**Kick-off: handheld eight-channel tube decapper**

Sample labs open and close 96-tube racks by hand, one cap at a time. They want a cordless hand tool that unscrews or tightens the eight caps of one rack column at once, with a charging stand. We plan 1,000 sets a year.

**It must fit**
- Racks to ANSI/SLAS 1 and 4: 12 columns of eight tubes at 9 mm pitch.
- Polypropylene caps, 8.5 mm across, with a right-hand thread: two turns, 4 mm of rise. Each has a socket 5 mm deep and 4.1 mm wide, with six ribs that leave 3 mm between crests.
- Our standard 12 V, 4 A mains adapter with a 5.5 × 2.5 mm plug.

**Targets**
- Every cap is closed to the chosen torque, whatever its neighbours do: five levels from 0.06 to 0.10 N m. Tight caps need 0.15 N m to open. A column opens within 3 s.
- An eight-hour shift on one charge, with 400 columns opened and closed again.
- One hand presses, runs, carries the caps and lets them go. Seating takes at most 30 N of push. The cap release stands 40 N.
- It turns only while the user holds a control, and never while charging.
- Tool: at most 800 g, and 130 × 70 × 300 mm over everything that projects.
- Stand: at most 200 × 120 mm of bench, mains lead aside. Tools get parked with wet caps on; drips must be caught and easy to rinse away.
- Users change worn cap-engaging parts at the bench, yet these never come off in use. Our workshop can replace one failed drive alone.
- A holder keeps 96 opened caps in order, on the rack's footprint.
- Works cost: €700 a set.

We are a laboratory instrument maker with a machine shop, an assembly room and electronics test. Regular suppliers do mouldings, castings, sheet work, gears, springs, printed parts, heat treatment, plating and circuit boards.

The designer's answer:

**What eight caps ask of one hand**

Each cap needs up to 0.10 N m to close and 0.15 N m to open. I set the opening limit at 0.17 N m. Eight at once twist the tool with 1.36 N m. If the hand resists none of it, the tips push sideways on the caps, and the outer ones most: 1,360 × 31.5 / 3,402 = 12.6 N, where 3,402 mm² is the sum of the squared distances from the middle. That side load sizes the spindles.

**Eight torques at 9 mm pitch**

One large motor with eight slip clutches is the first alternative. A clutch disc must stay under 9 mm across. With a mean friction radius of 3 mm and a friction of 0.15, one pair of faces needs 170 / (3 × 0.15) = 380 N. Five levels would mean resetting eight such springs together. A motor for each channel gives independent torque with no clutch.

Motors that fit in line at 9 mm are about 8 mm across. Torque falls roughly with the cube of diameter, so against a 10 mm gearmotor with a 0.20 N m peak they give about 0.10 N m: too little. I take the 10 mm size (150:1, 80 rpm, 0.12 N m rated) and stand the motors in two staggered rows, 8 mm before and behind the spindles. A 1:1 gear pair joins each motor to its spindle.

Motor current sets the torque. Eight torque sensors would strain the €700 aim; a shunt and a calibration on a gauge cost little.

**Gears, spindles and the block that holds them**

The gears have module 0.4, 20 teeth and a 4 mm face. At 0.17 N m the teeth carry 170 / 4 = 43 N, which gives a contact pressure near 780 MPa, so both gears are hardened 42CrMo4. Each pinion runs in two bronze bushes, which keep the tooth load off the gearbox. The motor's flatted shaft floats in the pinion with 0.05 mm of play, so a motor lifts straight out.

The 3 mm spindles are hardened stainless 420. With the adapter fully out, the outer spindle bends with 12.6 × 41 = 517 N mm at its lower bearing, about 200 MPa. That bearing sees roughly 100 N at breakaway, tip and gear loads together.

Two milled 6061 halves hold all seats. At 1,000 a year a die-casting tool would save little, since every seat would still need machining. Each motor has its own 3 mm plate with two screws.

**Tips that find, drive and hold a cap**

Each tip is 4 mm across with six flutes and a round nose that enters the socket at any angle. A first sixth of a turn at low torque lets the flutes drop in. At 0.17 N m the flanks carry 97 N over six areas of about 0.5 × 3 mm, or 11 MPa, well below the yield of polypropylene. An O-ring in the nose, squeezed 17% by the ribs, should hold the cap; as that is only 0.1 mm, the loosest fit has to be worked out.

A spring behind each adapter takes up uneven caps and, once the user eases off after seating, the 4 mm rise; a seated tip can give 5 mm. The spring gives 1.9 N at rest and about 3 N at 5 mm. Eight make 24 N; less the tool's own 7 N, the hand adds 17 N.

A screwed-on adapter would loosen in one direction of turning, so I use a bayonet. Its cross pin sits at the closed end of an axial slot, and releases only after 11 mm of push and a quarter turn. In use the ejection block lands on the caps first. With the block in place, only a slim hand tool reaches through it to make the full push.

**Letting eight caps go with a thumb**

A block around the tips moves down 11 mm and so passes their 10 mm. A thumb button drives it through a flat rod in the grip, a yoke in the 6 mm gap between the motor rows, and two 4 mm shafts. The worst case for jamming is a single end cap, 31.5 mm off centre. With 35 mm of guided length the shafts jam only above a friction of 35 / (2 × 31.5) = 0.56, which greased bronze stays far below. At 40 N the yoke sees about 38 MPa at its nearest screw hole with both shafts loaded alike, and under 80 MPa if one takes it all. The block hangs on magnets and pulls off for rinsing.

**Where the battery goes**

Two round 18 × 65 mm cells in line need 130 mm, and the grip has about 85 mm. The tool would grow from 265 to 310 mm, over the limit. A flat 7.4 V, 2,500 mAh pack stands behind the motors instead, with the main board in front of them. The head is then 60 mm thick.

A column takes two runs of 1.5 s. At the highest currents, 8 × (0.45 + 0.77) A × 1.5 s is 4.1 mAh; 400 columns use 1.63 Ah. Electronics at 50 mA would add 0.4 Ah over eight hours. That makes 2.03 Ah, and a pack aged to 80% holds only 2.0. So the controller must put itself and the lamps to sleep 15 s after the last button is let go, which isn't in the model yet. With a column every 72 s they are awake for at most 2 × (1.5 + 15) = 33 s of it, less than half, and add no more than 0.2 Ah. The peak is 8 × 0.77 = 6.2 A, so pack and fuse are rated 8 A.

**Shells that mould without slides**

Head and handle each part along the middle plane. At this volume moulded PC-ABS pays for its tools, and openings along the seam need no slides, which keeps those tools cheap. The head closes round the handle's neck, and six lugs carry the hand's load. A soft TPE panel covers the handle's two screws.

**A stand for a wet tool**

Lying down, the tool would need 265 mm of bench against 200 mm allowed. It therefore stands, leaning back 5 degrees, with its tapered head on two ledges and magnets holding it to a tower. Caps hang about 50 mm above a tray that slides out. A cover shuts the wiring off from the wet space. A resettable fuse in the stand protects the bare contacts. The 2 mm steel floor adds about 220 g low down.

The cap holder is milled aluminium on the rack's footprint. Its 7 mm wells leave the 6.6 mm cap plugs 0.2 mm all round.

**Leads, assembly and repair**

Eight motor pairs plug into the main board. Six wires run up the grip to the run switches, and seven run across the head to the torque board. The stand's leads have slack loops, so its cover comes right out while still plugged in.

Bearings, gears and spindles go into the manifold first, then motors, ejector, cradle, board and battery. The handle closes next, then the head. Adapters, O-rings and block follow from below, and each channel is calibrated last. To replace a motor, the workshop peels off the torque panel (a new one follows), opens the shells, unplugs it and undoes two screws. For the two end motors the battery cradle has to come off first, since its posts pass over their plates.

**Check against the brief**

- Rack and caps: met; eight tips at 9 mm, 4 mm across in 4.1 mm sockets.
- Closing at 0.10 N m: met; after the gear pair's losses the drive is rated 0.11 N m. Accuracy: to be tested, since gearbox friction also changes the current.
- Opening at 0.15 N m: to be tested. The limit is 0.17 N m, but the lower bearing's static rating has to be confirmed.
- 3 s: about 1.6 s at rated speed with the seeking turn; tight caps to be tested.
- Shift: met on a new pack, 1.63 + 0.4 = 2.03 of 2.5 Ah. A pack aged to 80% would just miss it if controller and lamps stayed awake. Once they sleep between columns, there are 1.63 + 0.2 = 1.83 Ah to find in 2.0 (to be tested on an aged pack), but the lamps then go dark until a button is pressed.
- Push: met; 17 N, or 22 N while tips stand 3 mm high, of 30 N.
- One-handed use: the run buttons lie under the fingers and the release under the thumb; reach to be tested with small hands, and carrying with loose-fitting caps.
- 40 N release: the yoke holds, with under 80 MPa against about 200 at yield; the rod's bending under an off-centre thumb still needs a sum; the button's screws in plastic and the stop in the handle are to be tested.
- Hold to run, none while charging: planned in the circuit, to be tested.
- Mass: 725 g estimated, to be weighed.
- Size: met; 114 × 60 × 265 mm with tips, of 130 × 70 × 300.
- Stand: met; 165 × 99 of 200 × 120 mm. Drips: met; the tray holds about 45 ml.
- Changing adapters, replacing one motor: met. Adapters staying on: met; the block lands after 5 to 8 mm of push, and the bayonet needs 11. A worn gear means opening the manifold, which disturbs all eight channels; the workshop must be asked whether that will do.
- Cap holder: met; 96 wells on 127.76 × 85.48 mm.
- Mains adapter: met; 5.5 × 2.5 mm socket, 1 A of its 4 A at 12 V.
- Cost: not costed; the parts list must be priced before release. Current sensing, bought gearmotors and slide-free tool shells serve it.

Weak spots: an outer tip may bend an estimated 0.55 mm at peak torque, with 0.6 mm of room in the block. That is too close for an estimate: it must be measured, and the block's bores widened if an adapter touches. A tight O-ring drags with an estimated 2.3 N against the spring's 3 N, so the user must press the block flat. The head has a splash plate but no seals.

design.py (build123d, millimetres) builds the pieces and their assembly, and ends with product, the parts list, where each made piece names the folder of its shop programs. Its other words: bodies: what moves as one, the first standing still; joins: how the copies of a body hold; joints: a tree, each at 0 in the pose drawn; after: joints that move first; holds_by: the pair that keeps a setting, or hand, or load; loose: taken away before the rest moves; flexible: thin and springy; stops: copies that meet at the end of a range; couples: gears, screws, belts and cables; springs: their two ends; cables: drawn only; order: each copy with the way it comes from, and how far; show: about six seconds of the product at work; stands: false if it is held, hung or bolted down; comes_out: pulls right out; beside: lies by the product; yearly: how many are made in a year; spec: the ratings, loads, sizes and flows of such a product; turn: leaves its place by turning; drives: what moves each axis; tools: tool points with their payload. Part 1 of 3:

FILE: design.py
"""Handheld eight-channel tube decapper: one gearmotor a channel, sprung bayonet adapters, a thumb ejector and a charging dock."""
import math
from functools import cache

from build123d import *


# ---------------------------------------------------------------- labware
PITCH, CHANNELS, COLUMNS = 9, 8, 12  # ANSI/SLAS 4 well positions
RACK_WIDTH, RACK_LENGTH = 85.48, 127.76  # ANSI/SLAS 1 footprint
RACK_BODY, RACK_HEIGHT, RACK_DECK, RACK_FLANGE = (81, 119), 28.5, 27, 2.5
OPEN_COLUMNS = 2  # their caps stand in the cap holder
TUBE_D, TUBE_BORE, TUBE_FOOT, TUBE_TOP = 7.6, 6.7, 1.5, 29.8
CAP_D, CAP_RIM, CAP_PLUG, CAP_LENGTH, CAP_SOCKET = 8.5, 2.2, 6.6, 7, 5
CAP_BORE, CAP_MOUTH = 4.1, 4.6
CAP_CREST, CAP_LASH, CAP_LEAD = 3, 7, 0.4  # across the socket's six ribs, degrees that a tip is free each way, and the thread's lead-in
HOLDER_AT = (96.3, 34)
HOLDER_LENGTH, HOLDER_HEIGHT, HOLDER_FLANGE = 109, 30, 5
HOLDER_CORNER, HOLDER_EDGE = 1, 0.6
HOLDER_WELL, HOLDER_WELL_DEPTH = 7, 10  # depth
HOLDER_SIDE_HOLE, HOLDER_SIDE_DEPTH, HOLDER_SIDE_SPAN, HOLDER_SIDE_Z = 3.5, 6, 24, 13.4
SPINDLE_X = [(i - (CHANNELS - 1) / 2) * PITCH for i in range(CHANNELS)]
COLUMN_Y = [(i - (COLUMNS - 1) / 2) * PITCH for i in range(COLUMNS)]

# ---------------------------------------------------------------- outer form
# Heights of the tool count from the head's lower rim. X runs along the adapters, the shells part at y = 0.
HEAD_TOP = 104
HEAD_WALL, HANDLE_WALL, PANEL_WALL = 2.4, 2.7, 1.2
SIDE_DRAFT = 5  # the narrow sides lean in from the seam
OVERRUN = 3  # lofts run this far past the seam and are trimmed there
OUTSIDE = 33  # a depth that is clear of both shells
REVEAL, RIM_DRAFT = 0.3, 0.52  # shadow line at the seams
SHUT_OFF = 3.5  # lean of the edges at which a mould's halves shut on each other
SHUT_SLOPE = math.tan(math.radians(SHUT_OFF))
# Head: height, half width, half thickness, reach of the corner blend
HEAD_ROWS = [(-3, 45.3, 7.5, 6), (9, 49, 13.5, 9), (25, 52.8, 21, 13), (37, 54.8, 26, 15), (49, 56, 29.2, 16.5),
             (58, 56.5, 29.95, 17), (74, 56.9, 29.7, 17), (90, 56.7, 29.45, 17), (107, 56.1, 29.2, 17)]
# Handle, from the shoulder round to the hook's tip: x and z on the finger side, x and z on the palm side, half thickness, reach of the corner blend
HANDLE_ROWS = [(-56.3, 102, 56.3, 102, 29.3, 17), (-56.1, 105, 56.1, 105, 29.1, 17), (-54.2, 108, 54.2, 108, 27.8, 17.5),
               (-47.5, 111.8, 47.5, 111.8, 25, 19), (-38.5, 115.8, 38.5, 115.8, 21.5, 19), (-29.5, 119.7, 29.5, 119.7, 18, 18),
               (-22.5, 123.7, 23, 123.7, 15.2, 17), (-19, 128, 19.8, 128, 13.9, 16), (-18.5, 134, 19.2, 134, 13.6, 16),
               (-20.5, 144, 19.3, 144, 14.2, 17), (-23, 156, 19.3, 156, 14.9, 18), (-25.6, 180, 18, 180, 15.3, 19),
               (-25.6, 197, 15.7, 198, 14.6, 18), (-25.5, 207, 13.8, 210, 14, 17), (-26.3, 213.3, 12.5, 222, 13.8, 16),
               (-28.2, 217.2, 10.5, 239, 14, 16), (-30.3, 219.6, 2, 251, 14.4, 16), (-32.8, 220.9, -14, 254.5, 14.8, 15),
               (-35.5, 221, -29.5, 253, 14.8, 14), (-38.5, 220, -42, 246, 14, 12), (-41.3, 218, -49.3, 234.5, 12.3, 8),
               (-43.3, 216.5, -51.4, 224, 9.8, 5), (-44.7, 215.5, -50.4, 218.2, 6.8, 3), (-46, 215, -48.3, 215.6, 3, 1)]
NOTCH = [(5, 222), (2.2, 225.5), (2.2, 262), (24, 262), (24, 219)]  # the step in which the eject button slides
NOTCH_ROOM = [(3.6, 219.9), (-0.2, 224.8), (-0.2, 262), (24, 262), (24, 216.6)]  # the same step from inside
NOTCH_SLOT, NOTCH_SLOT_HALF = (222.4, 232), 8.9
PANEL_EDGE = [(3.6, 134), (3.2, 165), (-2.2, 208)]  # free edge of the finger panel
PANEL_CORNER, PANEL_GAP = 8, 0.25
# The panel's hooks: x at both ends of each one's window in the shell, z, and y of the face that catches
PANEL_HOOKS = [(-12.5, 1, 141, 11.1), (-15.2, 0, 160, 12.1), (-16.6, -1, 180, 12.4), (-17.7, -5, 201, 11.5)]
HOOK_WIDTH, HOOK_THICK, HOOK_REACH = 2.4, 1.2, 2.2
PANEL_STUDS = [(-16.6, 142), (-21.7, 170), (-22.5, 205)]  # x of each one's bead, and z
STUD_D, STUD_BEAD = 3, 0.4
LABEL, LABEL_CORNER, LABEL_Z, LABEL_Y, LABEL_LEAN, FILM = (69, 31), 2.5, 74, 29.35, 0.9, 0.25
DIAL, DIAL_Z, DIAL_X, DIAL_LEAN = (9.6, 39.6), 63.6, 55.6, 1.8  # the torque panel
TORQUE_Z, TORQUE_D = 49, 6.8
LAMP_D, LAMP_Z = 1.6, [56.2 + 5.6 * i for i in range(5)]
WINDOW = (5, 26, 1.2)  # the plate that carries the five lamp windows
RUN_Z, RUN_D = (196, 182), 9  # decap and cap buttons, under the first two fingers
LIGHT_AT, LIGHT_D, LIGHT_Y, LIGHT_LENGTH = (-17.5, 212.5), 3, 12.4, 4  # battery light
PAD_Z, PAD_D, PAD_NECK, PAD_SEAT = (62, 72), 6.5, 4, 55.3  # charge pads
KEEPER_Z, KEEPER, KEEPER_SUNK = (50, 81), (14, 8, 1.5), 0.5  # steel for the dock's magnets

# ---------------------------------------------------------------- drive train
MODULE, TEETH, BACKLASH = 0.4, 20, 0.03
ROW_Y = MODULE * TEETH  # centre distance of each 1:1 pair
MOTOR_XY = [(x, ROW_Y if i % 2 else -ROW_Y) for i, x in enumerate(SPINDLE_X)]
MANIFOLD, MANIFOLD_CORNER = (88, 28), 1.5
UPPER_SETBACK = 0.4  # of the upper half's rear face, on which the battery's cradle lies
MANIFOLD_Z, LOWER_HEIGHT, UPPER_HEIGHT, PLATE_HEIGHT = 32.5, 10, 7, 3
SPLIT_Z = MANIFOLD_Z + LOWER_HEIGHT
PLATE_Z = SPLIT_Z + UPPER_HEIGHT
MOTOR_Z = PLATE_Z + PLATE_HEIGHT
POCKET_DEPTH, POCKET_WIDTH = 7, 9.6
FLOOR_Z = SPLIT_Z - POCKET_DEPTH
BEARING_D, BEARING_WIDTH, BEARING_FLANGE = 7, 3, 0.8  # F683ZZ
BEARING_SEAT = 6.99  # 7 N7
BUSH_D, BUSH_PRESS, BUSH_LENGTH, BUSH_FLANGE, BUSH_FLANGE_D = 6, 0.03, 4, 1, 7
BUSH_BORE, JOURNAL_D = 4.02, 3.97  # the bore closes to 4 as the bush is pressed in
GEAR_FACE, GEAR_HUB, HUB_D, COLLAR = 4, 0.3, 4, 0.8  # leaves the spindle 0.3 of end play
GEAR_Z = FLOOR_Z + BEARING_FLANGE + COLLAR
JOURNAL_Z = GEAR_Z - COLLAR - BEARING_WIDTH - 0.5
PINION_FACE, PINION_BELOW, PINION_ABOVE, PINION_DRIVE, PINION_RELIEF = 4.2, 3.8, 5.1, 8, 2.6
PINION_Z = FLOOR_Z + POCKET_DEPTH / 2 - PINION_FACE / 2
PINION_HUB, PINION_HUB_D, PINION_EDGE = 0.25, 5.5, 0.2  # the hubs leave the pinion 0.3 of end play
MOTOR_D, GEARBOX_LENGTH, MOTOR_LENGTH, MOTOR_TAGS = 10, 19.4, 25, 5
NOSE_D, NOSE_PITCH = 8, 0.75
MOTOR_SHAFT_D, MOTOR_SHAFT_FLAT, MOTOR_SHAFT_LENGTH, MOTOR_FLAT_LENGTH = 2.5, 2, 14, 8.5  # the gearmotor is ordered with this shaft
PINION_PLAY = 0.05  # the shaft floats in the pinion's D bore and lifts out of it; its flat bears 80 MPa at the peak torque
PINION_BORE, PINION_FLAT = MOTOR_SHAFT_D + PINION_PLAY, MOTOR_SHAFT_FLAT + PINION_PLAY
PLATE_D, PLATE_EAR, PLATE_HOLE = 11, 4.4, 2.4  # each motor's own plate floats 0.2 on its screws, so that only the pilot locates it
PLATE_REACH, PLATE_SKEW = 7.4, math.radians(-15)  # skewed, so that neighbours' ears pass each other
PLATE_EARS = [(s * PLATE_REACH * math.cos(PLATE_SKEW), s * PLATE_REACH * math.sin(PLATE_SKEW)) for s in (-1, 1)]
PLATE_SCREWS = [(x + u, y + v) for x, y in MOTOR_XY for u, v in PLATE_EARS]
SPINDLE_D, SPINDLE_FOOT, SPINDLE_TOP = 3, 11.8, 45
SPINDLE_SLIDE_D, GEAR_SEAT_D = SPINDLE_D - 0.03, SPINDLE_D + 0.02
PIN_D, PIN_LENGTH, PIN_Z, PIN_MOUTH, BAYONET_SLOT = 1.2, 5, 15, 1.8, 1.5  # the slot clears the spring pin's free ends
ENTRY_WAY = PIN_LENGTH + 0.3  # across the two grooves by which the pin enters; the wall stays closed round them
ADAPTER_D, ADAPTER_TOP = 6.5, 19
ADAPTER_BORE, ADAPTER_BORE_DEPTH, ADAPTER_DRILL = 3, 18.3, 2.8  # ground; fully out it is guided over 6.6 mm with 0.03 of play, and a carried cap strays 0.13
WAIST_D, WAIST_Z = 5, (-1, 2.5)  # waist and body run 0.6 or more clear of the block and the splash plate, so that a side load can't lay them on either
SPRING_COLLAR_D, SPRING_COLLAR_Z = 7.5, (11.5, 12.3)  # it carries the spring, and covers the gap in the splash plate
TIP_D, TIP_LENGTH, TIP_NOSE = 4, 10, (2.7, 1.4)  # the round nose finds the socket at any angle
FLUTES, FLUTE_D, FLUTE_ROOT, FLUTE_LENGTH = 6, 1.5, 2.8, 7  # their flanks lie on the cap's ribs, with 11 MPa at the peak torque
FLUTE_CENTRE = (FLUTE_ROOT + FLUTE_D) / 2
RING_BORE, RING_CORD, RING_GROOVE, RING_Z = 2, 0.6, 0.8, 0.9 - TIP_LENGTH  # an O-ring in the nose, squeezed 17% by the ribs' crests, holds the cap with about 1 N
COMPLIANCE = TIP_LENGTH - CAP_SOCKET  # a seated adapter gives this far before the ejection block lies on its cap
ADAPTER_TRAVEL = TIP_LENGTH + 1  # at the bayonet's turning level the tip is inside the block, where only the exchange tool can push it
TURNING_LEVEL = PIN_Z - ADAPTER_TRAVEL + (BAYONET_SLOT - PIN_D) / 2
SEAT_FLANGE, SEAT_SPIGOT, SEAT_GRIP, SEAT_HUB = 0.8, 0.9, 0.08, (4.2, 1.3)
COIL_GRIP = 0.2  # the spigot opens the spring's end coil by this much
SEAT_Z = GEAR_Z - COLLAR - BEARING_WIDTH - SEAT_HUB[1] - SEAT_FLANGE
# 2 to 4 N: each spring pushes its tip to the floor of the cap's socket, against the grip ring's drag
ADAPTER_SPRING = dict(wire=0.5, outer=7.7, active_coils=7, free_length=28, fitted_length=SEAT_Z - SPRING_COLLAR_Z[1])
STACK_SCREWS = [(s * x, s * 11) for s in (1, -1) for x in (20, -34)]
DOWELS, DOWEL_D, DOWEL_LENGTH = [(40, -5.5), (-40, 5.5)], 2.5, 10
DOWEL_TIGHT, DOWEL_SLIP = DOWEL_D - 0.02, DOWEL_D + 0.02  # lower and upper half
SCREW_D, SCREW_CORE, SCREW_CLEAR, SIDE_THREAD, SIDE_DRILL = 2.5, 2.05, 2.7, 4.8, 6.2
SIDE_SCREW_X, SHELL_SCREW_Z, BOARD_SCREW_Z = 40, MANIFOLD_Z + LOWER_HEIGHT / 2, SPLIT_Z + UPPER_HEIGHT / 2
CRADLE_SCREW_X = (SPINDLE_X[2], SPINDLE_X[4])
EAR_X, EAR_END, EAR_Y = 47.8, 50.5, (-8, -4)
EAR_RELIEF = 1  # the ends step in before the ears, so that the radius at each root clears the front shell's boss
LEAD_IN = 0.3

# ---------------------------------------------------------------- ejector
EJECT_TRAVEL = TIP_LENGTH + 1  # the block passes the tips
BLOCK, BLOCK_CORNER, BLOCK_HOLE, BLOCK_FLOOR, BARREL_HOLE = (86.4, 11.8, 8), 4, 6.4, 2, 7.7
SHAFT_X, MAGNET_D, MAGNET_HEIGHT, MAGNET_SEAT, SHAFT_SOCKET = 40, 4, 2, 3.9, 4.1
GUIDE_BORE, GUIDE_SEAT, GUIDE_NOSE, GUIDE_NOSE_D = 4.04, 5, 9, 5.6  # each shaft is guided over 35 mm, so that one end cap can't cock the ejector
CLIP_THICK, CLIP_GROOVE, SHAFT_GROOVE_D = 0.6, 0.65, 3.2  # DIN 6799
SHAFT_FOOT, SHAFT_CLIP_Z, SHAFT_THREAD, SHAFT_DRILL = BLOCK_FLOOR + MAGNET_HEIGHT, MANIFOLD_Z - GUIDE_NOSE - CLIP_THICK, 5.7, 6.5
YOKE_Z, YOKE_THICK, YOKE_WIDTH, YOKE_EYE, YOKE_THREAD = 78, 6, 5, 8, 4.5
SMALL_D, SMALL_CORE, SMALL_CLEAR, TAPPING_CLEAR, TAPPING_PILOT = 2, 1.6, 2.2, 2.4, 1.7
RETURN_SPRING = dict(wire=0.6, outer=7.1, active_coils=15, free_length=37, fitted_length=YOKE_Z - PLATE_Z - BUSH_FLANGE)
ROD_X, ROD_THICK, ROD_WIDTH, ROD_FLARE, ROD_TOP, ROD_FOOT = 1, 1.5, 8, (117, 122), 218.5, -13
ROD_FOOT_SCREWS, ROD_TOP_SCREWS = (-5.5, -10), (210.8, 215.8)
BUTTON_BACK, STEM_FRONT, STEM_HALF, STEM_FOOT, STEM_CORNER, BUTTON_WALL = ROD_X + ROD_THICK, 9.3, 6.8, 207, 3.5, 1.6
# Thumb pad of the eject button: x, half width, top, lower edge of the rim, half width and height of the underside
THUMB_ROWS = [(BUTTON_BACK, 11.8, 252.5, 240.5, 7.4, 235.5), (8.5, 11.4, 248.8, 240.4, 7.1, 235.8),
              (13.3, 10.6, 244.8, 239.8, 6.5, 236.1), (15.5, 8.8, 242.4, 239, 5, 236.5)]

# ---------------------------------------------------------------- inside the shells
RIB, RIB_DRAFT, FIT, SLOT_PLAY = 1.4, 0.6, 0.1, 0.3
LIP_HEIGHT = 1.5
INSERT_HOLE, INSERT_LENGTH = SCREW_D + 1, 4  # the hole that the M2.5 heat-set insert asks for; its knurls stand beyond it and melt in
INSERT_BOSS, SCREW_BOSS, SCREW_WELL, BOSS_FLOOR = 6.4, 7.6, 5, 2
HEAD_SCREWS = [(-48.5, 94), (48.5, 94)]
HANDLE_SCREWS = [(-5, 150), (-8, 189)]
HOOK_PIN = (-33, 238)
ROD_GUIDES = (150, STEM_FOOT - EJECT_TRAVEL - RIB / 2)  # the upper one stops the eject button
STOP_GUSSET = 8
NECK_Z, NECK_ROOM = 98.8, (51.8, 24.9, 12.6)
LOCK_X, LOCK_Z, LOCK, LOCK_Y = (-28, 0, 28), 101.6, (8, 1.8), 25.3  # lugs of the head in windows of the handle's neck
STEADY_X, STEADY_Y, STEADY_HEIGHT = (-14, 14), 26.75, 3  # ribs of the head that bear on the neck
SIDE_PAD_X, SIDE_PAD_Z = 53, (43, 87)
PAD_HEAD, PAD_GRIP, PAD_FLANGE, PAD_TAIL, PAD_CUP = 1.4, PAD_SEAT - SIDE_PAD_X + FIT, 1, (3, 2), 1.3
LIGHT_SHANK, LIGHT_HEAD = LIGHT_D - 0.15, (4, 0.8)
RUN_SEAT_X, RUN_SEAT_Z = -21, (175.8, 202.2)
SPLASH, SPLASH_Z, SPLASH_RIBS, SPLASH_NOTCH_Y = (91.6, 20.4, 2), 9, (-27, 27), 8.3
SPLASH_HOLE = ADAPTER_SPRING["outer"] + 2 * FIT  # the free spring hangs through it while its adapter is off
BATTERY, BATTERY_Z = (82, 10.5, 50), 73  # two 505080 cells
CRADLE_WALL, CRADLE_FLOOR, CRADLE_RIM, CRADLE_PLAY, LEAD_NOTCH = 1.3, 1, 6.5, 0.7, 10
CRADLE_ROOT = 0.6  # radius of its inside corners; the outer edge stays square, since it bears on the manifold
CRADLE_Y = MANIFOLD[1] / 2 - UPPER_SETBACK
BAY_WALL = 2  # the rear shell is thinner over the foam pad; the pack has 1.8 to 2.8 mm in which to swell its 1 mm
BAY, BAY_CORNER, BAY_DEPTH, BAY_RAMP = (84, 30), 3, 8, 30
POST_X, POST_Z, POST_D = 39.5, 91, 5
POST_WEB = (8, 56)  # height at the post, and where it runs out on the cradle's floor
FOAM, FOAM_CORNER, FOAM_Z = (76, 16, 3.2), 2, 62  # soft and open-celled: squeezed an eighth on a new pack, and half at most on a swollen one
BUTTON_FLANGE, BUTTON_PIN, SWITCH_HEIGHT, SWITCH_TRAVEL = 1, 0.7, 4.3, 0.25
KEY_PLAY = 0.5  # behind the shell, so that no stack of tolerances holds a switch down
RUN_HEIGHT, TORQUE_HEIGHT = 3.4, 3.8  # the run buttons lie 1.7 below the grip: a wrapped finger bridges them, a fingertip reaches them
PCB, SPACER, PLUG_GRIP = 1.6, 3, 0.04
MAIN_BOARD, MAIN_Z, MAIN_Y = (88, 57), 42, -MANIFOLD[1] / 2 - SPACER
SWITCH_BOARD, SWITCH_Z = (16, 51), 166
SWITCH_X = RUN_SEAT_X + KEY_PLAY + BUTTON_PIN + SWITCH_HEIGHT + PCB
TORQUE_BOARD, TORQUE_BOARD_Z = (20, 41.5), 44.3
TORQUE_X = SIDE_PAD_X - KEY_PLAY - BUTTON_PIN - SWITCH_HEIGHT - PCB
# Side-entry sockets: ways, pitch, width, depth, height, and how far the plug stands out. Micro-Fit for the battery, JST PH in the dock, else JST SH
CONNECTOR = {"Two-way": (2, 1, 4, 4.25, 2.9, 2), "Six-way": (6, 1, 8, 4.25, 2.9, 2), "Seven-way": (7, 1, 9, 4.25, 2.9, 2),
             "Battery": (3, 3, 12.6, 9.9, 4.4, 7), "Dock": (2, 2, 7.9, 6, 5.5, 2)}
# Sockets, on their boards: x and y of the mouth, and the way it faces, from +Y
MOTOR_SOCKETS = [(-23.5 + 6 * i, 56, 0) for i in range(CHANNELS)]
BATTERY_SOCKET, CHARGE_SOCKET = (29, 50, 0), (-40, 25, 90)
GRIP_SOCKETS = [(-31.5, 56, 0), (0, 2, 180)]  # main board, switch board
TORQUE_SOCKETS = [(33, 25, 90), (-9, 22.7, 90)]  # main board, torque board
PEG_D, PEG_BACK = 3, 4.6  # the battery socket's peg, behind its mouth
MAIN_HOLES = [(s * x, z - MAIN_Z) for x, z in ((SIDE_SCREW_X, BOARD_SCREW_Z), (POST_X, POST_Z)) for s in (-1, 1)]

# ---------------------------------------------------------------- charging dock and exchange tool
# The dock's heights count from the bench, and x from the middle of the parked tool's rim. It is open toward +X.
DOCK_AT = (-160, 34)
DOCK_RIM, DOCK_LEAN = 82, 5  # the parked tool leans back against the tower
DOCK_BACK, DOCK_FRONT, DOCK_SKIRT, DOCK_HALF, DOCK_SLOPE, DOCK_EDGE = -97, 68, 1, 49.5, 4, 5
DOCK_WALL, DOCK_ROOT = 3, 1.5  # the wall, and the radius of its inside corners round the saddle
TOE_X, TOE_TOP = 33, 16
# The fronts of toes and tray lean back, since the mould's halves shut on each other between the toes
# Side view, from the toe over ledge and tower to the back: x, z, radius (negative in a hollow corner)
DOCK_SIDE = [(DOCK_FRONT - TOE_TOP * SHUT_SLOPE, TOE_TOP, 6), (TOE_X, TOE_TOP, -3), (21.5, 125, 7), (-50.5, 118.7, -7), (-55.8, 179.5, 6), (-78, 177.6, 8)]
MOUTH_HALF, MOUTH_TOP, MOUTH_CORNER = 39.3, (33.5, 95), 5
SADDLE_X, SADDLE_HALF, SADDLE_CORNER, SADDLE_EDGE = -max(row[1] for row in HEAD_ROWS), 29.5, 16, 1  # about the parked tool's head
LEDGE = [(18, 0), (18.5, 19.2), (36.6, 60)]  # y and height of the face on which the head's taper lies
BASE_X, BASE_HALF, BASE_Z, BASE_THICK = (-93, 60), 45.8, 3, 2  # a steel floor
BASE_TAB, BASE_TAB_Y = (3.2, 12), 24
BASE_SCREWS, BASE_WEB = [(x, s * 43.2) for x in (39, 52) for s in (-1, 1)], 4.6
FEET, FOOT_D = [(x, s * 38) for x in (-84, 45.5) for s in (-1, 1)], (8.4, 10)
TRAY_BACK, TRAY_WALL, TRAY_GUIDE_X = -91.5, 2, -68
TRAY_GAP, DISH_X, DISH_HALF, DISH_CORNER, DISH_DEPTH, DISH_SLOPE = 0.4, (-86, 61), 33.5, 8, 5, 30
DOCK_LABEL, DOCK_LABEL_AT = (39, 42), (-31.5, 75.5)
DOCK_MAGNET = (10, 2)
CONTACT_D, CONTACT_LENGTH, CONTACT_FLANGE, CONTACT_SUNK = 2.5, 8, (3.5, 0.5), 0.9
PLUNGER_D, PLUNGER_OUT = 1.5, 1.2
JACK_Z, JACK_D, JACK_FLATS, JACK_LENGTH, JACK_TAGS = 116, 12, 11, 14, (0, -4, 4)  # for a 5.5 x 2.5 barrel plug
JACK_PANEL, JACK_NUT = 2, 4.3  # as on its data sheet
COVER_Z, COVER_THICK, COVER_SEAT = MOUTH_TOP[1], 2, 1.5  # it closes tower and ledges from below
COVER_SCREWS, COVER_BOSS = [(x, s * 34, z) for x, z in ((-38, 110), (8, 114)) for s in (-1, 1)], (4.6, 6.8)
DOCK_BOARD, DOCK_BOARD_X, DOCK_BOARD_Z = (50, 16), -64.5, 102.5
DOCK_HOLES = [(s * 9.5, DOCK_BOARD[1] / 2) for s in (-1, 1)]
DOCK_SOCKETS = [(s * 24, DOCK_BOARD[1] / 2, -s * 90) for s in (-1, 1)]  # from the power socket, to the contacts
SLACK_Z, SLACK_BEND = (119, 166), 5  # the leads' loops in the tower let the cover come right out of the shell to be plugged
SLEEVE_AT, SLEEVE_NOSE, SLEEVE_GRIP = (-70, 90), (6, 14), (10, 26)  # diameter and length of each part
SLEEVE_SOCKET, SLEEVE_DRILL = 4, 7

RIM_HEIGHT = TUBE_TOP + CAP_RIM - CAP_SOCKET + TIP_LENGTH  # of the head's rim above the bench
ON_BASE = (Align.CENTER, Align.CENTER, Align.MIN)
HANGING = (Align.CENTER, Align.CENTER, Align.MAX)
SIDES = (-1, 1)


# ---------------------------------------------------------------- lofted bodies
def section(xa, za, xb, zb, high, reach):
    """Half a cross-section between two points of the seam: drafted sides, blended corners and a flat crown."""
    a, b = Vector(xa, 0, za), Vector(xb, 0, zb)
    half, way, lean = (b - a).length / 2, (b - a).normalized(), math.tan(math.radians(SIDE_DRAFT))
    crown = half - lean * high
    across, up = min(reach, 0.92 * crown), min(reach, 0.95 * high)
    side = [(lean * y, y) for y in (-OVERRUN, (high - up - OVERRUN) / 2, high - up, high - up / 2)]
    side += [(lean * high + u, high) for u in (across / 2, across, across + (crown - across) / 2)]
    poles = [a + way * u + Vector(0, y, 0) for u, y in side] + [b - way * u + Vector(0, y, 0) for u, y in side[::-1]]
    spans = len(poles) - 3
    return Wire([Edge.make_bspline(poles, [0] * 3 + list(range(spans + 1)) + [spans] * 3, 3), Edge.make_line(poles[-1], poles[0])])


def even(rows, count):
    """More rows, on curves that pass through the given ones and never overshoot them."""
    steps = [math.sqrt(math.dist(a[:5], b[:5])) for a, b in zip(rows, rows[1:])]
    rates = [[(v - u) / h for u, v in zip(a, b)] for a, b, h in zip(rows, rows[1:], steps)]
    slopes = [rates[0], *([2 * p * q / (p + q) if p * q > 0 else 0 for p, q in zip(a, b)] for a, b in zip(rates, rates[1:])), rates[-1]]
    out = []
    for i in range(count):
        s, k = i * sum(steps) / (count - 1), 0
        while k < len(steps) - 1 and s > steps[k]:
            s, k = s - steps[k], k + 1
        t, h = s / steps[k], steps[k]
        out.append([(1 + 2 * t) * (1 - t) ** 2 * a + t * (1 - t) ** 2 * h * p + t * t * (3 - 2 * t) * b + t * t * (t - 1) * h * q
                    for a, b, p, q in zip(rows[k], rows[k + 1], slopes[k], slopes[k + 1])])
    return out


def inset(rows, wall):
    """The rows of the surface that lies one wall inside."""
    out = []
    for k, row in enumerate(rows):
        before, after = rows[max(k - 1, 0)], rows[min(k + 1, len(rows) - 1)]
        ta, tb = (Vector(after[i] - before[i], after[i + 1] - before[i + 1]) for i in (0, 2))
        na, nb = Vector(ta.Y, -ta.X).normalized() * wall, Vector(-tb.Y, tb.X).normalized() * wall
        spine = Vector(row[1] - row[3], row[2] - row[0])
        if wall and spine.length < 2 * wall + 2:
            break
        slope = (after[4] - before[4]) / ((ta + tb) / 2).dot(spine.normalized())
        high = row[4] + slope * ((na + nb) / 2).dot(spine.normalized()) - wall * math.hypot(1, slope)
        out.append((row[0] + na.X, row[1] + na.Y, row[2] + nb.X, row[3] + nb.Y, high, max(row[5] - wall, 1)))
    return out


def skin(rows):
    return Solid.make_loft([section(*row) for row in rows])


def head_rows(wall):
    return inset(even([(-w, z, w, z, t, r) for z, w, t, r in HEAD_ROWS], 15), wall)


def handle_rows(wall):
    return inset(even(HANDLE_ROWS, 44), wall)


@cache
def head_body(wall=0):
    return skin(head_rows(wall))


@cache
def handle_body(wall=0):
    return skin(handle_rows(wall))


# ---------------------------------------------------------------- moulded features
# Both halves of a housing are drawn on the +Y side; the front half is mirrored last.
def block(xs, ys, zs):
    return Solid.make_box(*(max(v) - min(v) for v in (xs, ys, zs)), Plane((min(xs), min(ys), min(zs))))


def drafted(points, y0=0, y1=OUTSIDE, draft=RIB_DRAFT):
    """An outline in x and z, drawn from y0 to y1 and growing by the draft."""
    with BuildPart() as prism:
        with BuildSketch(Plane.XZ.offset(-y0)):
            Polygon(*points, align=None)
        with BuildSketch(Plane.XZ.offset(-y1)):
            Polygon(*points, align=None)
            offset(amount=abs(y1 - y0) * math.tan(math.radians(draft)), kind=Kind.INTERSECTION)
        loft(ruled=True)
    return prism.part


def rib(xs, zs, y0=0, y1=OUTSIDE, draft=RIB_DRAFT):
    (x0, x1), (z0, z1) = sorted(xs), sorted(zs)
    return drafted([(x0, z0), (x1, z0), (x1, z1), (x0, z1)], y0, y1, draft)


def slot(xs, zs, depth):
    """A slot that is open to the seam."""
    return rib(xs, zs, depth, -OVERRUN)


def around(middle, size):
    return middle - size / 2, middle + size / 2


def post(x, z, d, y0=0, y1=OUTSIDE, draft=RIB_DRAFT):
    """A boss or a core pin along Y, d across at y0."""
    length = abs(y1 - y0)
    return Solid.make_cone(d / 2, d / 2 + length * math.tan(math.radians(draft)), length, Plane((x, y0, z), x_dir=(0, 0, 1), z_dir=(0, y1 - y0, 0)))


def port(z, d, xs):
    """A round opening along X, half in each shell."""
    return Solid.make_cylinder(d / 2, max(xs) - min(xs), Plane((min(xs), 0, z), x_dir=(0, -1, 0), z_dir=(1, 0, 0)))


def insert_hole(x, z, y, floor):
    """The seat of a heat-set insert, cored on down to the wall."""
    seat = Solid.make_cylinder(INSERT_HOLE / 2, INSERT_LENGTH + 1, Plane((x, y - 1, z), z_dir=(0, 1, 0)))
    return seat + post(x, z, 2.9, y, floor, -RIB_DRAFT)


def seam_plate(rows, ys):
    """The outline of a body at the seam, as a plate."""
    with BuildPart() as plate:
        with BuildSketch(Plane.XZ.offset(-max(ys))):
            with BuildLine():
                Spline(*[row[:2] for row in rows])
                Spline(*[row[2:4] for row in rows])
                Line(rows[0][:2], rows[0][2:4])
                Line(rows[-1][:2], rows[-1][2:4])
            make_face()
        extrude(amount=max(ys) - min(ys), dir=(0, -1, 0))
    return plate.part


def label_plane(side):
    lean = math.radians(LABEL_LEAN)
    return Plane((0, side * LABEL_Y, LABEL_Z), x_dir=(-side, 0, 0), z_dir=(0, side * math.cos(lean), math.sin(lean)))


def dial_plane():
    lean = math.radians(DIAL_LEAN)
    return Plane((DIAL_X, 0, DIAL_Z), x_dir=(0, 1, 0), z_dir=(math.cos(lean), 0, -math.sin(lean)))


# ---------------------------------------------------------------- head shells
def head_lip(play, ys):
    """The lip of the rear shell or, with play, its rebate in the front one."""
    return seam_plate(head_rows(HEAD_WALL / 2 - play), ys) & block((-60, 60), (-5, 5), (3 - play, SIDE_PAD_Z[0] - 2 + play))


def head_room(bosses, *bays):
    """The hollow of a head shell, less its ribs, pads and bosses."""
    board_ends = (TORQUE_BOARD_Z, TORQUE_BOARD_Z + TORQUE_BOARD[1])
    with BuildPart() as room:
        add([head_body(HEAD_WALL), *bays])
        add([rib((s * SIDE_PAD_X, s * 60), SIDE_PAD_Z) for s in SIDES], mode=Mode.SUBTRACT)
        add([rib(around(x, LOCK[0]), around(LOCK_Z, LOCK[1]), LOCK_Y) for x in LOCK_X], mode=Mode.SUBTRACT)
        add([rib(around(x, RIB), around(LOCK_Z, STEADY_HEIGHT), STEADY_Y) for x in STEADY_X], mode=Mode.SUBTRACT)
        # Slotted ribs for the splash plate and the torque board
        plate = slot((-60, 60), (SPLASH_Z, SPLASH_Z + SPLASH[2] + SLOT_PLAY), SPLASH_NOTCH_Y + SLOT_PLAY / 2)
        add([rib(around(x, RIB), (2, SPLASH_Z + 5), BLOCK[1] / 2 + 0.6) - plate for x in SPLASH_RIBS], mode=Mode.SUBTRACT)
        board = slot((TORQUE_X, TORQUE_X + PCB + SLOT_PLAY), (board_ends[0], board_ends[1] + SLOT_PLAY), (TORQUE_BOARD[0] + SLOT_PLAY) / 2)
        add([rib((TORQUE_X - RIB, 60), around(z, 2.2), 6) - board for z in board_ends], mode=Mode.SUBTRACT)
        for x, z, d, y in bosses:
            add(post(x, z, d, y), mode=Mode.SUBTRACT)
            if abs(x) > MANIFOLD[0] / 2:  # tied to the side wall
                add(rib((x, math.copysign(60, x)), around(z, 3), y + 0.5), mode=Mode.SUBTRACT)
    return room.part


def head_openings():
    """Torque panel, lamps and button on the thumb side; charge pads and keepers on the hook side."""
    with BuildPart() as recess:
        with BuildSketch(dial_plane()):
            SlotOverall(DIAL[1] + 2 * FIT, DIAL[0] + 2 * FIT, rotation=90)
        extrude(amount=3, taper=-20)
        with BuildSketch(Plane(dial_plane().origin, x_dir=dial_plane().z_dir, z_dir=dial_plane().y_dir)):  # its floor falls from the seam by the draft
            Polygon((0.07, 0), (-0.04, 10), (-1, 0), (-0.04, -10), align=None)
        extrude(amount=DIAL[1], both=True, mode=Mode.SUBTRACT)
    through = (SIDE_PAD_X - 0.5, 60)
    return [recess.part, port(TORQUE_Z, TORQUE_D + 0.4, through), *(port(z, LAMP_D, through) for z in LAMP_Z),
            *(port(z, PAD_NECK + FIT, (-60, -through[0])) for z in PAD_Z), *(port(z, PAD_D + 0.3, (-60, -PAD_SEAT)) for z in PAD_Z),
            *(slot((-SIDE_PAD_X - KEEPER_SUNK, -through[0]), around(z, KEEPER[1] + 0.3), KEEPER[0] / 2 + 0.2) for z in KEEPER_Z)]


def head_wells():
    """The rear shell's screws: x, z and y of the face that each one clamps."""
    return [(x, z, 0) for x, z in HEAD_SCREWS] + [(s * SIDE_SCREW_X, SHELL_SCREW_Z, MANIFOLD[1] / 2) for s in SIDES]


def battery_bay():
    """Room for the pack to swell, ramped out into the rear shell's full wall well below the rim that carries the handle."""
    with BuildPart() as bay:
        with BuildSketch(Plane.XZ.offset(-HEAD_ROWS[-1][2])):
            with Locations((0, FOAM_Z)):
                RectangleRounded(*BAY, BAY_CORNER)
        extrude(amount=BAY_DEPTH, taper=-BAY_RAMP)
        add(head_body(BAY_WALL), mode=Mode.INTERSECT)
    return bay.part


def make_head_front():
    inserts = [(x, z, 0) for x, z in HEAD_SCREWS] + [(s * EAR_X, SHELL_SCREW_Z, -EAR_Y[0]) for s in SIDES]
    with BuildPart() as shell:
        add(head_body() & rib((-60, 60), (REVEAL, HEAD_TOP - REVEAL), OUTSIDE, 0, RIM_DRAFT))
        add(head_room([(x, z, INSERT_BOSS, y) for x, z, y in inserts]), mode=Mode.SUBTRACT)
        add(head_lip(FIT, (-1, LIP_HEIGHT + 0.2)), mode=Mode.SUBTRACT)
        add([insert_hole(x, z, y, 18 if y else 21) for x, z, y in inserts], mode=Mode.SUBTRACT)
        for opening in head_openings():
            add(opening, mode=Mode.SUBTRACT)
        with BuildSketch(label_plane(1)):
            RectangleRounded(LABEL[0] + 0.4, LABEL[1] + 0.4, LABEL_CORNER + 0.2)
        extrude(amount=2, mode=Mode.SUBTRACT)
        mirror(about=Plane.XZ, mode=Mode.REPLACE)
    return shell.part


def make_head_rear():
    with BuildPart() as shell:
        add(head_body() & rib((-60, 60), (REVEAL, HEAD_TOP - REVEAL), OUTSIDE, REVEAL, RIM_DRAFT))
        add(seam_plate(head_rows(0.5), (0, 1)) & block((-60, 60), (-5, 5), (REVEAL, HEAD_TOP - REVEAL)))
        add(head_lip(0, (-LIP_HEIGHT, 0.5)))
        add(head_room([(x, z, SCREW_BOSS, y) for x, z, y in head_wells()], battery_bay()), mode=Mode.SUBTRACT)
        for x, z, y in head_wells():
            add(post(x, z, SCREW_WELL, y + BOSS_FLOOR), mode=Mode.SUBTRACT)
            add(post(x, z, SCREW_CLEAR, y - 1, y + 3), mode=Mode.SUBTRACT)
        for opening in head_openings():
            add(opening, mode=Mode.SUBTRACT)
    return shell.part


# ---------------------------------------------------------------- handle shells
def panel_window(gap):
    """The finger panel's outline, drawn through the grip."""
    (x0, z0), (x1, z1), (x2, z2) = PANEL_EDGE
    low, middle, high = (x0 - gap, z0 + gap), (x1 - gap, z1), (x2 - gap, z2 - gap)
    with BuildPart() as window:
        with BuildSketch(Plane.XZ) as outline:
            with BuildLine():
                ThreePointArc(low, middle, high)
                Polyline(high, (-70, high[1]), (-70, low[1]), low)
            make_face()
            fillet(outline.vertices().sort_by(Axis.X)[-2:], PANEL_CORNER - gap)
        extrude(amount=2 * OUTSIDE, both=True)
    return window.part


def stem(grow, zs):
    """The eject button's stem, or its hollow."""
    back, front, half = BUTTON_BACK - abs(grow), STEM_FRONT + grow, STEM_HALF + grow
    with BuildPart() as bar:
        with BuildSketch(Plane.XY.offset(zs[0])) as outline:
            Polygon((back, -half), (front, 0.3 - half), (front, half - 0.3), (back, half), align=None)
            fillet(outline.vertices().group_by(Axis.X)[-1], STEM_CORNER + grow)
        extrude(amount=zs[1] - zs[0])
        split(bisect_by=Plane((back, 0, zs[0] + 0.01), z_dir=(-math.sin(math.radians(RIB_DRAFT)), 0, 1)))
    return bar.part


def handle_lip(play, ys):
    """The lip runs round the shoulder, the palm side and the hook."""
    with BuildPart() as lip:
        add(seam_plate(handle_rows(HANDLE_WALL / 2 - play), ys))
        add(seam_plate(handle_rows(HANDLE_WALL + 0.6), (-5, 5)), mode=Mode.SUBTRACT)
        for xs, zs in (((-60, -45), (90, 125)), ((45, 60), (90, 125)), ((-60, 60), (90, 106)), ((-32, 0), (131, 211)), ((-4, 30), (213, 270)),
                       ((-60, -40), (200, 232)), *(((0, 30), around(z, 5)) for z in ROD_GUIDES)):
            add(block((xs[0] + 2 * play, xs[1] - 2 * play), (-5, 5), (zs[0] + 2 * play, zs[1] - 2 * play)), mode=Mode.SUBTRACT)
    return lip.part


def handle_room(boss):
    """The hollow of a handle shell, less its ribs, pads and bosses."""
    w, t, r = NECK_ROOM
    rows = [(-w, z, w, z, t, r) for z in (NECK_Z - 2, HEAD_TOP)] + [row for row in handle_rows(HANDLE_WALL) if row[1] > HEAD_TOP + 4]
    board_ends = (SWITCH_Z, SWITCH_Z + SWITCH_BOARD[1])
    with BuildPart() as room:
        add(skin(even(rows, 48)))
        add(drafted(NOTCH_ROOM, -2 * OVERRUN, draft=1), mode=Mode.SUBTRACT)
        add(rib((-30, RUN_SEAT_X), RUN_SEAT_Z), mode=Mode.SUBTRACT)
        add([post(x, z, boss) for x, z in HANDLE_SCREWS] + [post(*HOOK_PIN, 4.4)], mode=Mode.SUBTRACT)
        # Slotted ribs for the push rod and the switch board
        rod = slot((ROD_X - 0.3, BUTTON_BACK + 0.3), (100, 250), ROD_WIDTH / 2 + 0.3)
        add([rib((-2.5, 25), around(z, RIB)) - rod for z in ROD_GUIDES], mode=Mode.SUBTRACT)
        add(rib(around((BUTTON_BACK + STEM_FRONT) / 2, RIB), (ROD_GUIDES[1] - STOP_GUSSET, ROD_GUIDES[1]), 0.5), mode=Mode.SUBTRACT)  # backs the stop
        board = slot((SWITCH_X - PCB - SLOT_PLAY, SWITCH_X), (board_ends[0], board_ends[1] + SLOT_PLAY), (SWITCH_BOARD[0] + SLOT_PLAY) / 2)
        add([rib((SWITCH_X - PCB - RIB, SWITCH_X + RIB), around(z, 2.2), 5) - board for z in board_ends], mode=Mode.SUBTRACT)
        add(rib((SWITCH_X + FIT, HANDLE_SCREWS[1][0]), around(HANDLE_SCREWS[1][1], RIB), 3), mode=Mode.SUBTRACT)
    return room.part


def handle_blank(y):
    """The outside of a handle shell from depth y on, with the neck that the head closes round."""
    with BuildPart() as blank:
        add(handle_body() & rib((-60, 60), (HEAD_TOP + REVEAL + FIT / 2, 270), OUTSIDE, y, RIM_DRAFT))
        add(head_body(HEAD_WALL + FIT) & block((-60, 60), (0, OUTSIDE), (NECK_Z, HEAD_TOP + 1)))
    return blank.part


def hook_ways():
    """Each hook of the panel runs in along a groove, and on through a window under the shell's wall."""
    ways = []
    for start, end, z, y in PANEL_HOOKS:
        way = rib((-30, end + FIT), around(z, HOOK_WIDTH + 2 * SLOT_PLAY), y - 4)
        ways.append(way - rib((-40, start), around(z, 10), y - HOOK_THICK - 0.4, 0))
    return ways


def stem_way():
    """The opening for the eject button's stem in the ledge, and the window behind it; both widen toward the seam."""
    front, half, corner = STEM_FRONT + SLOT_PLAY, STEM_HALF + SLOT_PLAY, STEM_CORNER + SLOT_PLAY
    with BuildPart() as way:
        with BuildSketch(Plane.XY.offset(STEM_FOOT)) as outline:
            Polygon((0, half + FIT), (0, -OVERRUN), *[(front + (STEM_HALF - corner - y) * SHUT_SLOPE, y) for y in (-OVERRUN, STEM_HALF)], align=None)
            fillet(outline.vertices().sort_by(Axis.X)[-2], corner)
        extrude(amount=NOTCH[1][1] - STEM_FOOT)
        add(rib((-2, 6), NOTCH_SLOT, NOTCH_SLOT_HALF, -OVERRUN, SHUT_OFF))
    return way.part


def handle_ports():
    """Openings at the seam, for the eject button, the two run buttons and the panel's studs."""
    return [stem_way(), *(port(z, RUN_D + 0.4, (-32, RUN_SEAT_X + 0.5)) for z in RUN_Z), *(port(z, STUD_D + FIT, (-32, x + 1)) for x, z in PANEL_STUDS)]


def handle_openings():
    """The step, the ports, the panel's recess, the grooves and windows for its hooks, and the windows for the head's lugs."""
    return [drafted(NOTCH, -OVERRUN, draft=1), *handle_ports(), panel_window(0) - handle_body(PANEL_WALL), *hook_ways(),
            *(rib(around(x, LOCK[0] + 2 * FIT), around(LOCK_Z, LOCK[1] + 2 * FIT), LOCK_Y - 2) for x in LOCK_X)]


def make_handle_front():
    with BuildPart() as shell:
        add(handle_blank(0))
        add(handle_room(INSERT_BOSS), mode=Mode.SUBTRACT)
        add(handle_lip(FIT, (-1, LIP_HEIGHT + 0.2)), mode=Mode.SUBTRACT)
        add([insert_hole(x, z, 0, 10.5) for x, z in HANDLE_SCREWS], mode=Mode.SUBTRACT)
        add(post(*HOOK_PIN, 2, 8, -1), mode=Mode.SUBTRACT)
        for opening in handle_openings():
            add(opening, mode=Mode.SUBTRACT)
        mirror(about=Plane.XZ, mode=Mode.REPLACE)
    return shell.part


def make_handle_rear():
    with BuildPart() as shell:
        add(handle_blank(REVEAL))
        add(seam_plate(handle_rows(0.5), (0, 1)) & block((-60, 60), (-5, 5), (HEAD_TOP + FIT, 270)))
        add(handle_lip(0, (-LIP_HEIGHT, 0.5)))
        add(handle_room(SCREW_BOSS), mode=Mode.SUBTRACT)
        add(post(*HOOK_PIN, 2, -2.5, 1))
        for x, z in HANDLE_SCREWS:  # under the finger panel
            add(post(x, z, SCREW_WELL, BOSS_FLOOR), mode=Mode.SUBTRACT)
            add(post(x, z, SCREW_CLEAR, -1, 3), mode=Mode.SUBTRACT)
        for opening in handle_openings():
            add(opening, mode=Mode.SUBTRACT)
        with Locations(Plane((LIGHT_AT[0], LIGHT_Y + 3, LIGHT_AT[1]), z_dir=(0, 1, 0))):
            CounterBoreHole(LIGHT_D / 2, LIGHT_D / 2 + 0.6, 3, depth=8)
    return shell.part


def panel_hook(x, z, y):
    """A rib that runs out into the skin toward the nose, and ends in a tongue toward the free edge."""
    low, tip, nose = y - HOOK_THICK, x + HOOK_REACH, -30
    with BuildPart() as hook:
        with BuildSketch(Plane.YZ.offset(tip)):
            with Locations((low, z)):
                Rectangle(10, HOOK_WIDTH, align=(Align.MIN, Align.CENTER))
        extrude(amount=nose - tip, taper=-RIB_DRAFT)
        with BuildSketch(Plane.XY.offset(z)):
            Polygon((x, y), (tip - 0.8, y - 0.05), (tip + 0.8, y - 0.75), (tip + 0.8, OUTSIDE), (x, OUTSIDE), align=None)
        extrude(amount=HOOK_WIDTH, both=True, mode=Mode.SUBTRACT)
    return hook.part


def panel_stud(x, z):
    """Its bead is ramped both ways, to strip off the mould's core and to pop in between the shells."""
    bead = STUD_D + 2 * STUD_BEAD
    stud = turned((0, -6), (STUD_D, -6), (STUD_D, 0), (bead, STUD_BEAD), (bead, 2 * STUD_BEAD), (STUD_D - 1, 2), (0, 2))
    return Plane((x, 0, z), x_dir=(0, -1, 0), z_dir=(1, 0, 0)) * stud


def make_finger_panel():
    """It is pushed on along X, the way its mould draws: eight hooks slide under the shells' walls, and three studs snap in at the seam."""
    with BuildPart() as panel:
        add(handle_body() & block((-40, 10), (0, OUTSIDE), (130, 210)))
        catches = [panel_hook(*hook[1:]) for hook in PANEL_HOOKS] + [panel_stud(*stud) for stud in PANEL_STUDS]
        add(panel_window(PANEL_GAP) - handle_body(PANEL_WALL) + catches, mode=Mode.INTERSECT)
        add([port(z, RUN_D + 0.8, (-32, -15)) for z in RUN_Z], mode=Mode.SUBTRACT)
        mirror(about=Plane.XZ)
    return panel.part


# ---------------------------------------------------------------- buttons and trim
def thumb_pad(rows, wall):
    with BuildPart() as pad:
        for x, half, top, rim, under_half, under in rows:
            with BuildSketch(Plane.YZ.offset(x)) as outline:
                side = [(under_half - wall / 2, under + wall), (half - wall, rim + wall / 4), (half - wall, top - 1.3 * wall)]
                Polygon(*side, *[(-y, z) for y, z in side[::-1]], align=None)
                fillet([v for v in outline.vertices() if v.Y < rim + 1], 1.5)
                fillet(outline.vertices().group_by(Axis.Y)[-1], min(2.5, 0.4 * (top - rim - 1.55 * wall)))
        loft()
    return pad.part

def make_eject_button():
    with BuildPart() as hollow:  # open to the handle
        add(stem(-BUTTON_WALL, (STEM_FOOT + BUTTON_WALL, THUMB_ROWS[0][5] + 4)))
        add(thumb_pad(THUMB_ROWS[:3], BUTTON_WALL))
        add(block((0, STEM_FRONT), around(0, 4.6), (STEM_FOOT, ROD_TOP)), mode=Mode.SUBTRACT)
    with BuildPart() as button:
        add(stem(0, (STEM_FOOT, THUMB_ROWS[0][5] + 4)))
        add(thumb_pad(THUMB_ROWS, 0))
        add(hollow.part, mode=Mode.SUBTRACT)
        add([port(z, TAPPING_PILOT, (0, STEM_FRONT - 1.2)) for z in ROD_TOP_SCREWS], mode=Mode.SUBTRACT)
    return button.part


def push_button(d, height):
    """A crowned key. Its flange, below z = 0, is trapped behind the shells; its middle pin bears on the switch."""
    r, wall = d / 2, 1.2
    with BuildPart() as key:
        with BuildSketch(Plane.XZ):
            with BuildLine():
                Polyline((0, height), (0, -BUTTON_PIN), (0.9, -BUTTON_PIN), (1, height - 1.8), (r - wall - 0.1, height - 1.8),
                         (r - wall, -BUTTON_FLANGE), (r + wall, -BUTTON_FLANGE), (r + wall, 0), (r, 0), (r - 0.08, height - 0.6))
                TangentArc((0, height), (r - 0.08, height - 0.6), tangent=(1, 0))
            make_face()
        revolve()
    return key.part


def make_run_button():
    return push_button(RUN_D, RUN_HEIGHT)


def make_torque_button():
    return push_button(TORQUE_D, TORQUE_HEIGHT)


def turned(*profile):
    """A solid of revolution about Z from diameters and heights."""
    with BuildPart() as part:
        with BuildSketch(Plane.XZ):
            Polygon(*[(d / 2, z) for d, z in profile], align=None)
        revolve()
    return part.part


def make_light_pipe():
    return turned((0, -LIGHT_LENGTH), (LIGHT_SHANK - 2 * LEAD_IN, -LIGHT_LENGTH), (LIGHT_SHANK, 2 * LEAD_IN - LIGHT_LENGTH), (LIGHT_SHANK, 0),
                  (LIGHT_HEAD[0], 0), LIGHT_HEAD, (0, LIGHT_HEAD[1]))


def make_lamp_window():
    """Five clear pins on a plate fill the lamp holes, flush with the torque panel."""
    with BuildPart() as window:
        with BuildSketch(Plane.XY.offset(-WINDOW[2])):
            RectangleRounded(*WINDOW[:2], 1)
        extrude(amount=WINDOW[2], taper=1)
        for z in LAMP_Z:
            with BuildSketch():
                with Locations((0, z - LAMP_Z[2])):
                    Circle(LAMP_D / 2 - FIT)
            extrude(amount=DIAL_X + FILM + (z - DIAL_Z) * math.tan(math.radians(DIAL_LEAN)) - SIDE_PAD_X, taper=RIB_DRAFT)
    return window.part


def make_charge_pad():
    """A spool that the shells close round; the lead is soldered into its tail."""
    flange = -PAD_GRIP - PAD_FLANGE
    end = flange - PAD_TAIL[1]
    return turned((0, PAD_HEAD), (PAD_D - 2 * LEAD_IN, PAD_HEAD), (PAD_D, PAD_HEAD - LEAD_IN), (PAD_D, 0), (PAD_NECK, 0), (PAD_NECK, -PAD_GRIP),
                  (PAD_D, -PAD_GRIP), (PAD_D, flange), (PAD_TAIL[0], flange), (PAD_TAIL[0], end), (PAD_CUP, end), (PAD_CUP, -PAD_GRIP - 0.4), (0, -PAD_GRIP))


def make_keeper():
    with BuildPart() as keeper:
        with BuildSketch():
            RectangleRounded(*KEEPER[:2], 1)
        extrude(amount=KEEPER[2])
    return keeper.part


def make_label():
    with BuildPart() as label:
        with BuildSketch():
            RectangleRounded(*LABEL, LABEL_CORNER)
        extrude(amount=FILM)
    return label.part


def make_torque_panel():
    with BuildPart() as panel:
        with BuildSketch():
            SlotOverall(DIAL[1], DIAL[0], rotation=90)
            with Locations(*[(0, z - DIAL_Z) for z in LAMP_Z]):
                Circle(LAMP_D / 2, mode=Mode.SUBTRACT)
            with Locations((0, TORQUE_Z - DIAL_Z)):
                Circle(TORQUE_D / 2 + 0.25, mode=Mode.SUBTRACT)
        extrude(amount=FILM)
    return panel.part


# ---------------------------------------------------------------- manifold
def lead_in(part, diameters):
    """The mouths of the upright bores of these diameters."""
    return [e for e in part.edges().filter_by(GeomType.CIRCLE) if e.is_closed and abs(e.normal().Z) > 0.9 and round(2 * e.radius, 2) in diameters]


def side_thread():
    """A blind M2.5 hole, from z = 0 down."""
    return turned((0, 0), (SCREW_D, 0), (SCREW_D, -SIDE_THREAD), (SCREW_CORE, -SIDE_THREAD), (SCREW_CORE, 0.4 - SIDE_DRILL), (0, -SIDE_DRILL))


def manifold_bores(screw_d, dowel_d):
    """The holes that both halves share: diameter, places."""
    return [(BEARING_SEAT, [(x, 0) for x in SPINDLE_X]), (BUSH_D, MOTOR_XY + [(s * SHAFT_X, 0) for s in SIDES]), (screw_d, STACK_SCREWS), (dowel_d, DOWELS)]


def gear_pocket():
    with BuildSketch() as pocket:
        SlotCenterToCenter(SPINDLE_X[-1] - SPINDLE_X[0], POCKET_WIDTH)
        with Locations(*[(x, y / 2) for x, y in MOTOR_XY]):
            SlotCenterToCenter(ROW_Y, POCKET_WIDTH, rotation=90)
    return pocket.sketch


def make_manifold_lower():
    with BuildPart() as half:
        with BuildSketch() as outline:
            Rectangle(*MANIFOLD)
            with Locations(*[(s * MANIFOLD[0] / 2, EAR_Y[0]) for s in SIDES]):
                Rectangle(2 * EAR_RELIEF, MANIFOLD[1], align=(Align.CENTER, Align.MAX), mode=Mode.SUBTRACT)
            with Locations((0, sum(EAR_Y) / 2)):
                Rectangle(2 * EAR_END, EAR_Y[1] - EAR_Y[0])
            fillet(outline.vertices(), MANIFOLD_CORNER)
            for d, places in manifold_bores(SCREW_CLEAR, DOWEL_TIGHT):
                with Locations(*places):
                    Circle(d / 2, mode=Mode.SUBTRACT)
        extrude(amount=LOWER_HEIGHT)
        extrude(Pos(0, 0, LOWER_HEIGHT) * gear_pocket(), amount=-POCKET_DEPTH, mode=Mode.SUBTRACT)
        chamfer(lead_in(half, (BEARING_SEAT, BUSH_D)), LEAD_IN)
        with BuildSketch(Plane.XZ):
            with Locations(*[(s * EAR_X, LOWER_HEIGHT / 2) for s in SIDES]):
                Circle(SCREW_CLEAR / 2)
        extrude(amount=MANIFOLD[1], mode=Mode.SUBTRACT)
        with Locations(*[Plane((x, MANIFOLD[1] / 2, LOWER_HEIGHT / 2), z_dir=(0, 1, 0)) for x in (-SIDE_SCREW_X, SIDE_SCREW_X, *CRADLE_SCREW_X)]):
            add(side_thread(), mode=Mode.SUBTRACT)
    return half.part


def make_manifold_upper():
    """Each 6 mm bore holds a pinion's bush below and centres its motor's pilot above."""
    with BuildPart() as half:
        with BuildSketch():
            with Locations((0, -UPPER_SETBACK / 2)):
                RectangleRounded(MANIFOLD[0], MANIFOLD[1] - UPPER_SETBACK, MANIFOLD_CORNER)
            for d, places in manifold_bores(SCREW_D, DOWEL_SLIP) + [(SMALL_D, PLATE_SCREWS)]:
                with Locations(*places):
                    Circle(d / 2, mode=Mode.SUBTRACT)
        extrude(amount=UPPER_HEIGHT)
        chamfer(lead_in(half, (BEARING_SEAT, BUSH_D, DOWEL_SLIP)), LEAD_IN)
        with Locations(*[Plane((s * SIDE_SCREW_X, -MANIFOLD[1] / 2, UPPER_HEIGHT / 2), z_dir=(0, -1, 0)) for s in SIDES]):
            add(side_thread(), mode=Mode.SUBTRACT)
    return half.part


def make_motor_plate():
    lean = math.acos((PLATE_D - PLATE_EAR) / 2 / PLATE_REACH)
    flank = [(x + d / 2 * math.cos(lean), d / 2 * math.sin(lean)) for x, d in ((0, PLATE_D), (PLATE_REACH, PLATE_EAR))]
    with BuildPart() as plate:
        with BuildSketch():
            with BuildLine():
                RadiusArc((0, PLATE_D / 2), flank[0], PLATE_D / 2)
                Line(*flank)
                RadiusArc(flank[1], (PLATE_REACH + PLATE_EAR / 2, 0), PLATE_EAR / 2)
                mirror(about=Plane.XZ)
                mirror(about=Plane.YZ)
            make_face()
        extrude(amount=PLATE_HEIGHT, dir=(0, 0, 1))
        Hole(NOSE_D / 2)  # M8 x 0.75
        with GridLocations(2 * PLATE_REACH, 0, 2, 1):
            Hole(PLATE_HOLE / 2)
    return plate.part


def flanged_bush(bore, seat, *nose):
    """The seat lies below z = 0; nose: diameters and heights of what stands on the flange."""
    outer, mouth, head = BUSH_D + BUSH_PRESS, bore + 2 * LEAD_IN, [(BUSH_FLANGE_D, 0), (BUSH_FLANGE_D, BUSH_FLANGE), *nose]
    top = head[-1][1]
    return turned((bore, LEAD_IN - seat), (mouth, -seat), (outer - 2 * LEAD_IN, -seat), (outer, LEAD_IN - seat), (outer, 0), *head, (mouth, top), (bore, top - LEAD_IN))


def make_bush():
    """Slimmer than a stock bush, whose flange would meet the spindle's bearing."""
    return flanged_bush(BUSH_BORE, BUSH_LENGTH - BUSH_FLANGE)


def make_guide_bush():
    """Its nose carries the ejector's guide on beyond the manifold, and centres the return spring."""
    return flanged_bush(GUIDE_BORE, GUIDE_SEAT, (GUIDE_NOSE_D, BUSH_FLANGE), (GUIDE_NOSE_D, GUIDE_NOSE))


# ---------------------------------------------------------------- one channel
@cache
def gear_outline():
    """Involute teeth, 20 degrees."""
    pitch_r = MODULE * TEETH / 2
    base, root, tip = pitch_r * math.cos(math.radians(20)), pitch_r - 1.25 * MODULE, pitch_r + MODULE

    def involute(r):
        angle = math.acos(min(base / r, 1))
        return math.tan(angle) - angle

    def flank(r, tooth, side):
        angle = 2 * math.pi * tooth / TEETH + side * ((math.pi * MODULE / 2 - BACKLASH) / (2 * pitch_r) + involute(pitch_r) - involute(r))
        return r * math.cos(angle), r * math.sin(angle)

    with BuildSketch() as outline:
        with BuildLine():
            for tooth in range(TEETH):
                for side in SIDES:
                    Line(flank(root, tooth, side), flank(base, tooth, side))
                    ThreePointArc(*[flank(r, tooth, side) for r in (base, pitch_r, tip)])
                RadiusArc(flank(tip, tooth, -1), flank(tip, tooth, 1), -tip)
                RadiusArc(flank(root, tooth, 1), flank(root, tooth + 1, -1), -root)
        make_face()
    return outline.sketch


def make_spindle_gear():
    with BuildPart() as gear:
        extrude(gear_outline(), amount=GEAR_FACE, dir=(0, 0, 1))
        Cylinder(HUB_D / 2, GEAR_FACE + GEAR_HUB, align=ON_BASE)
        Hole(SPINDLE_D / 2)
        chamfer(ShapeList(lead_in(gear, (SPINDLE_D,))).sort_by(Axis.Z)[0], LEAD_IN)
    return gear.part
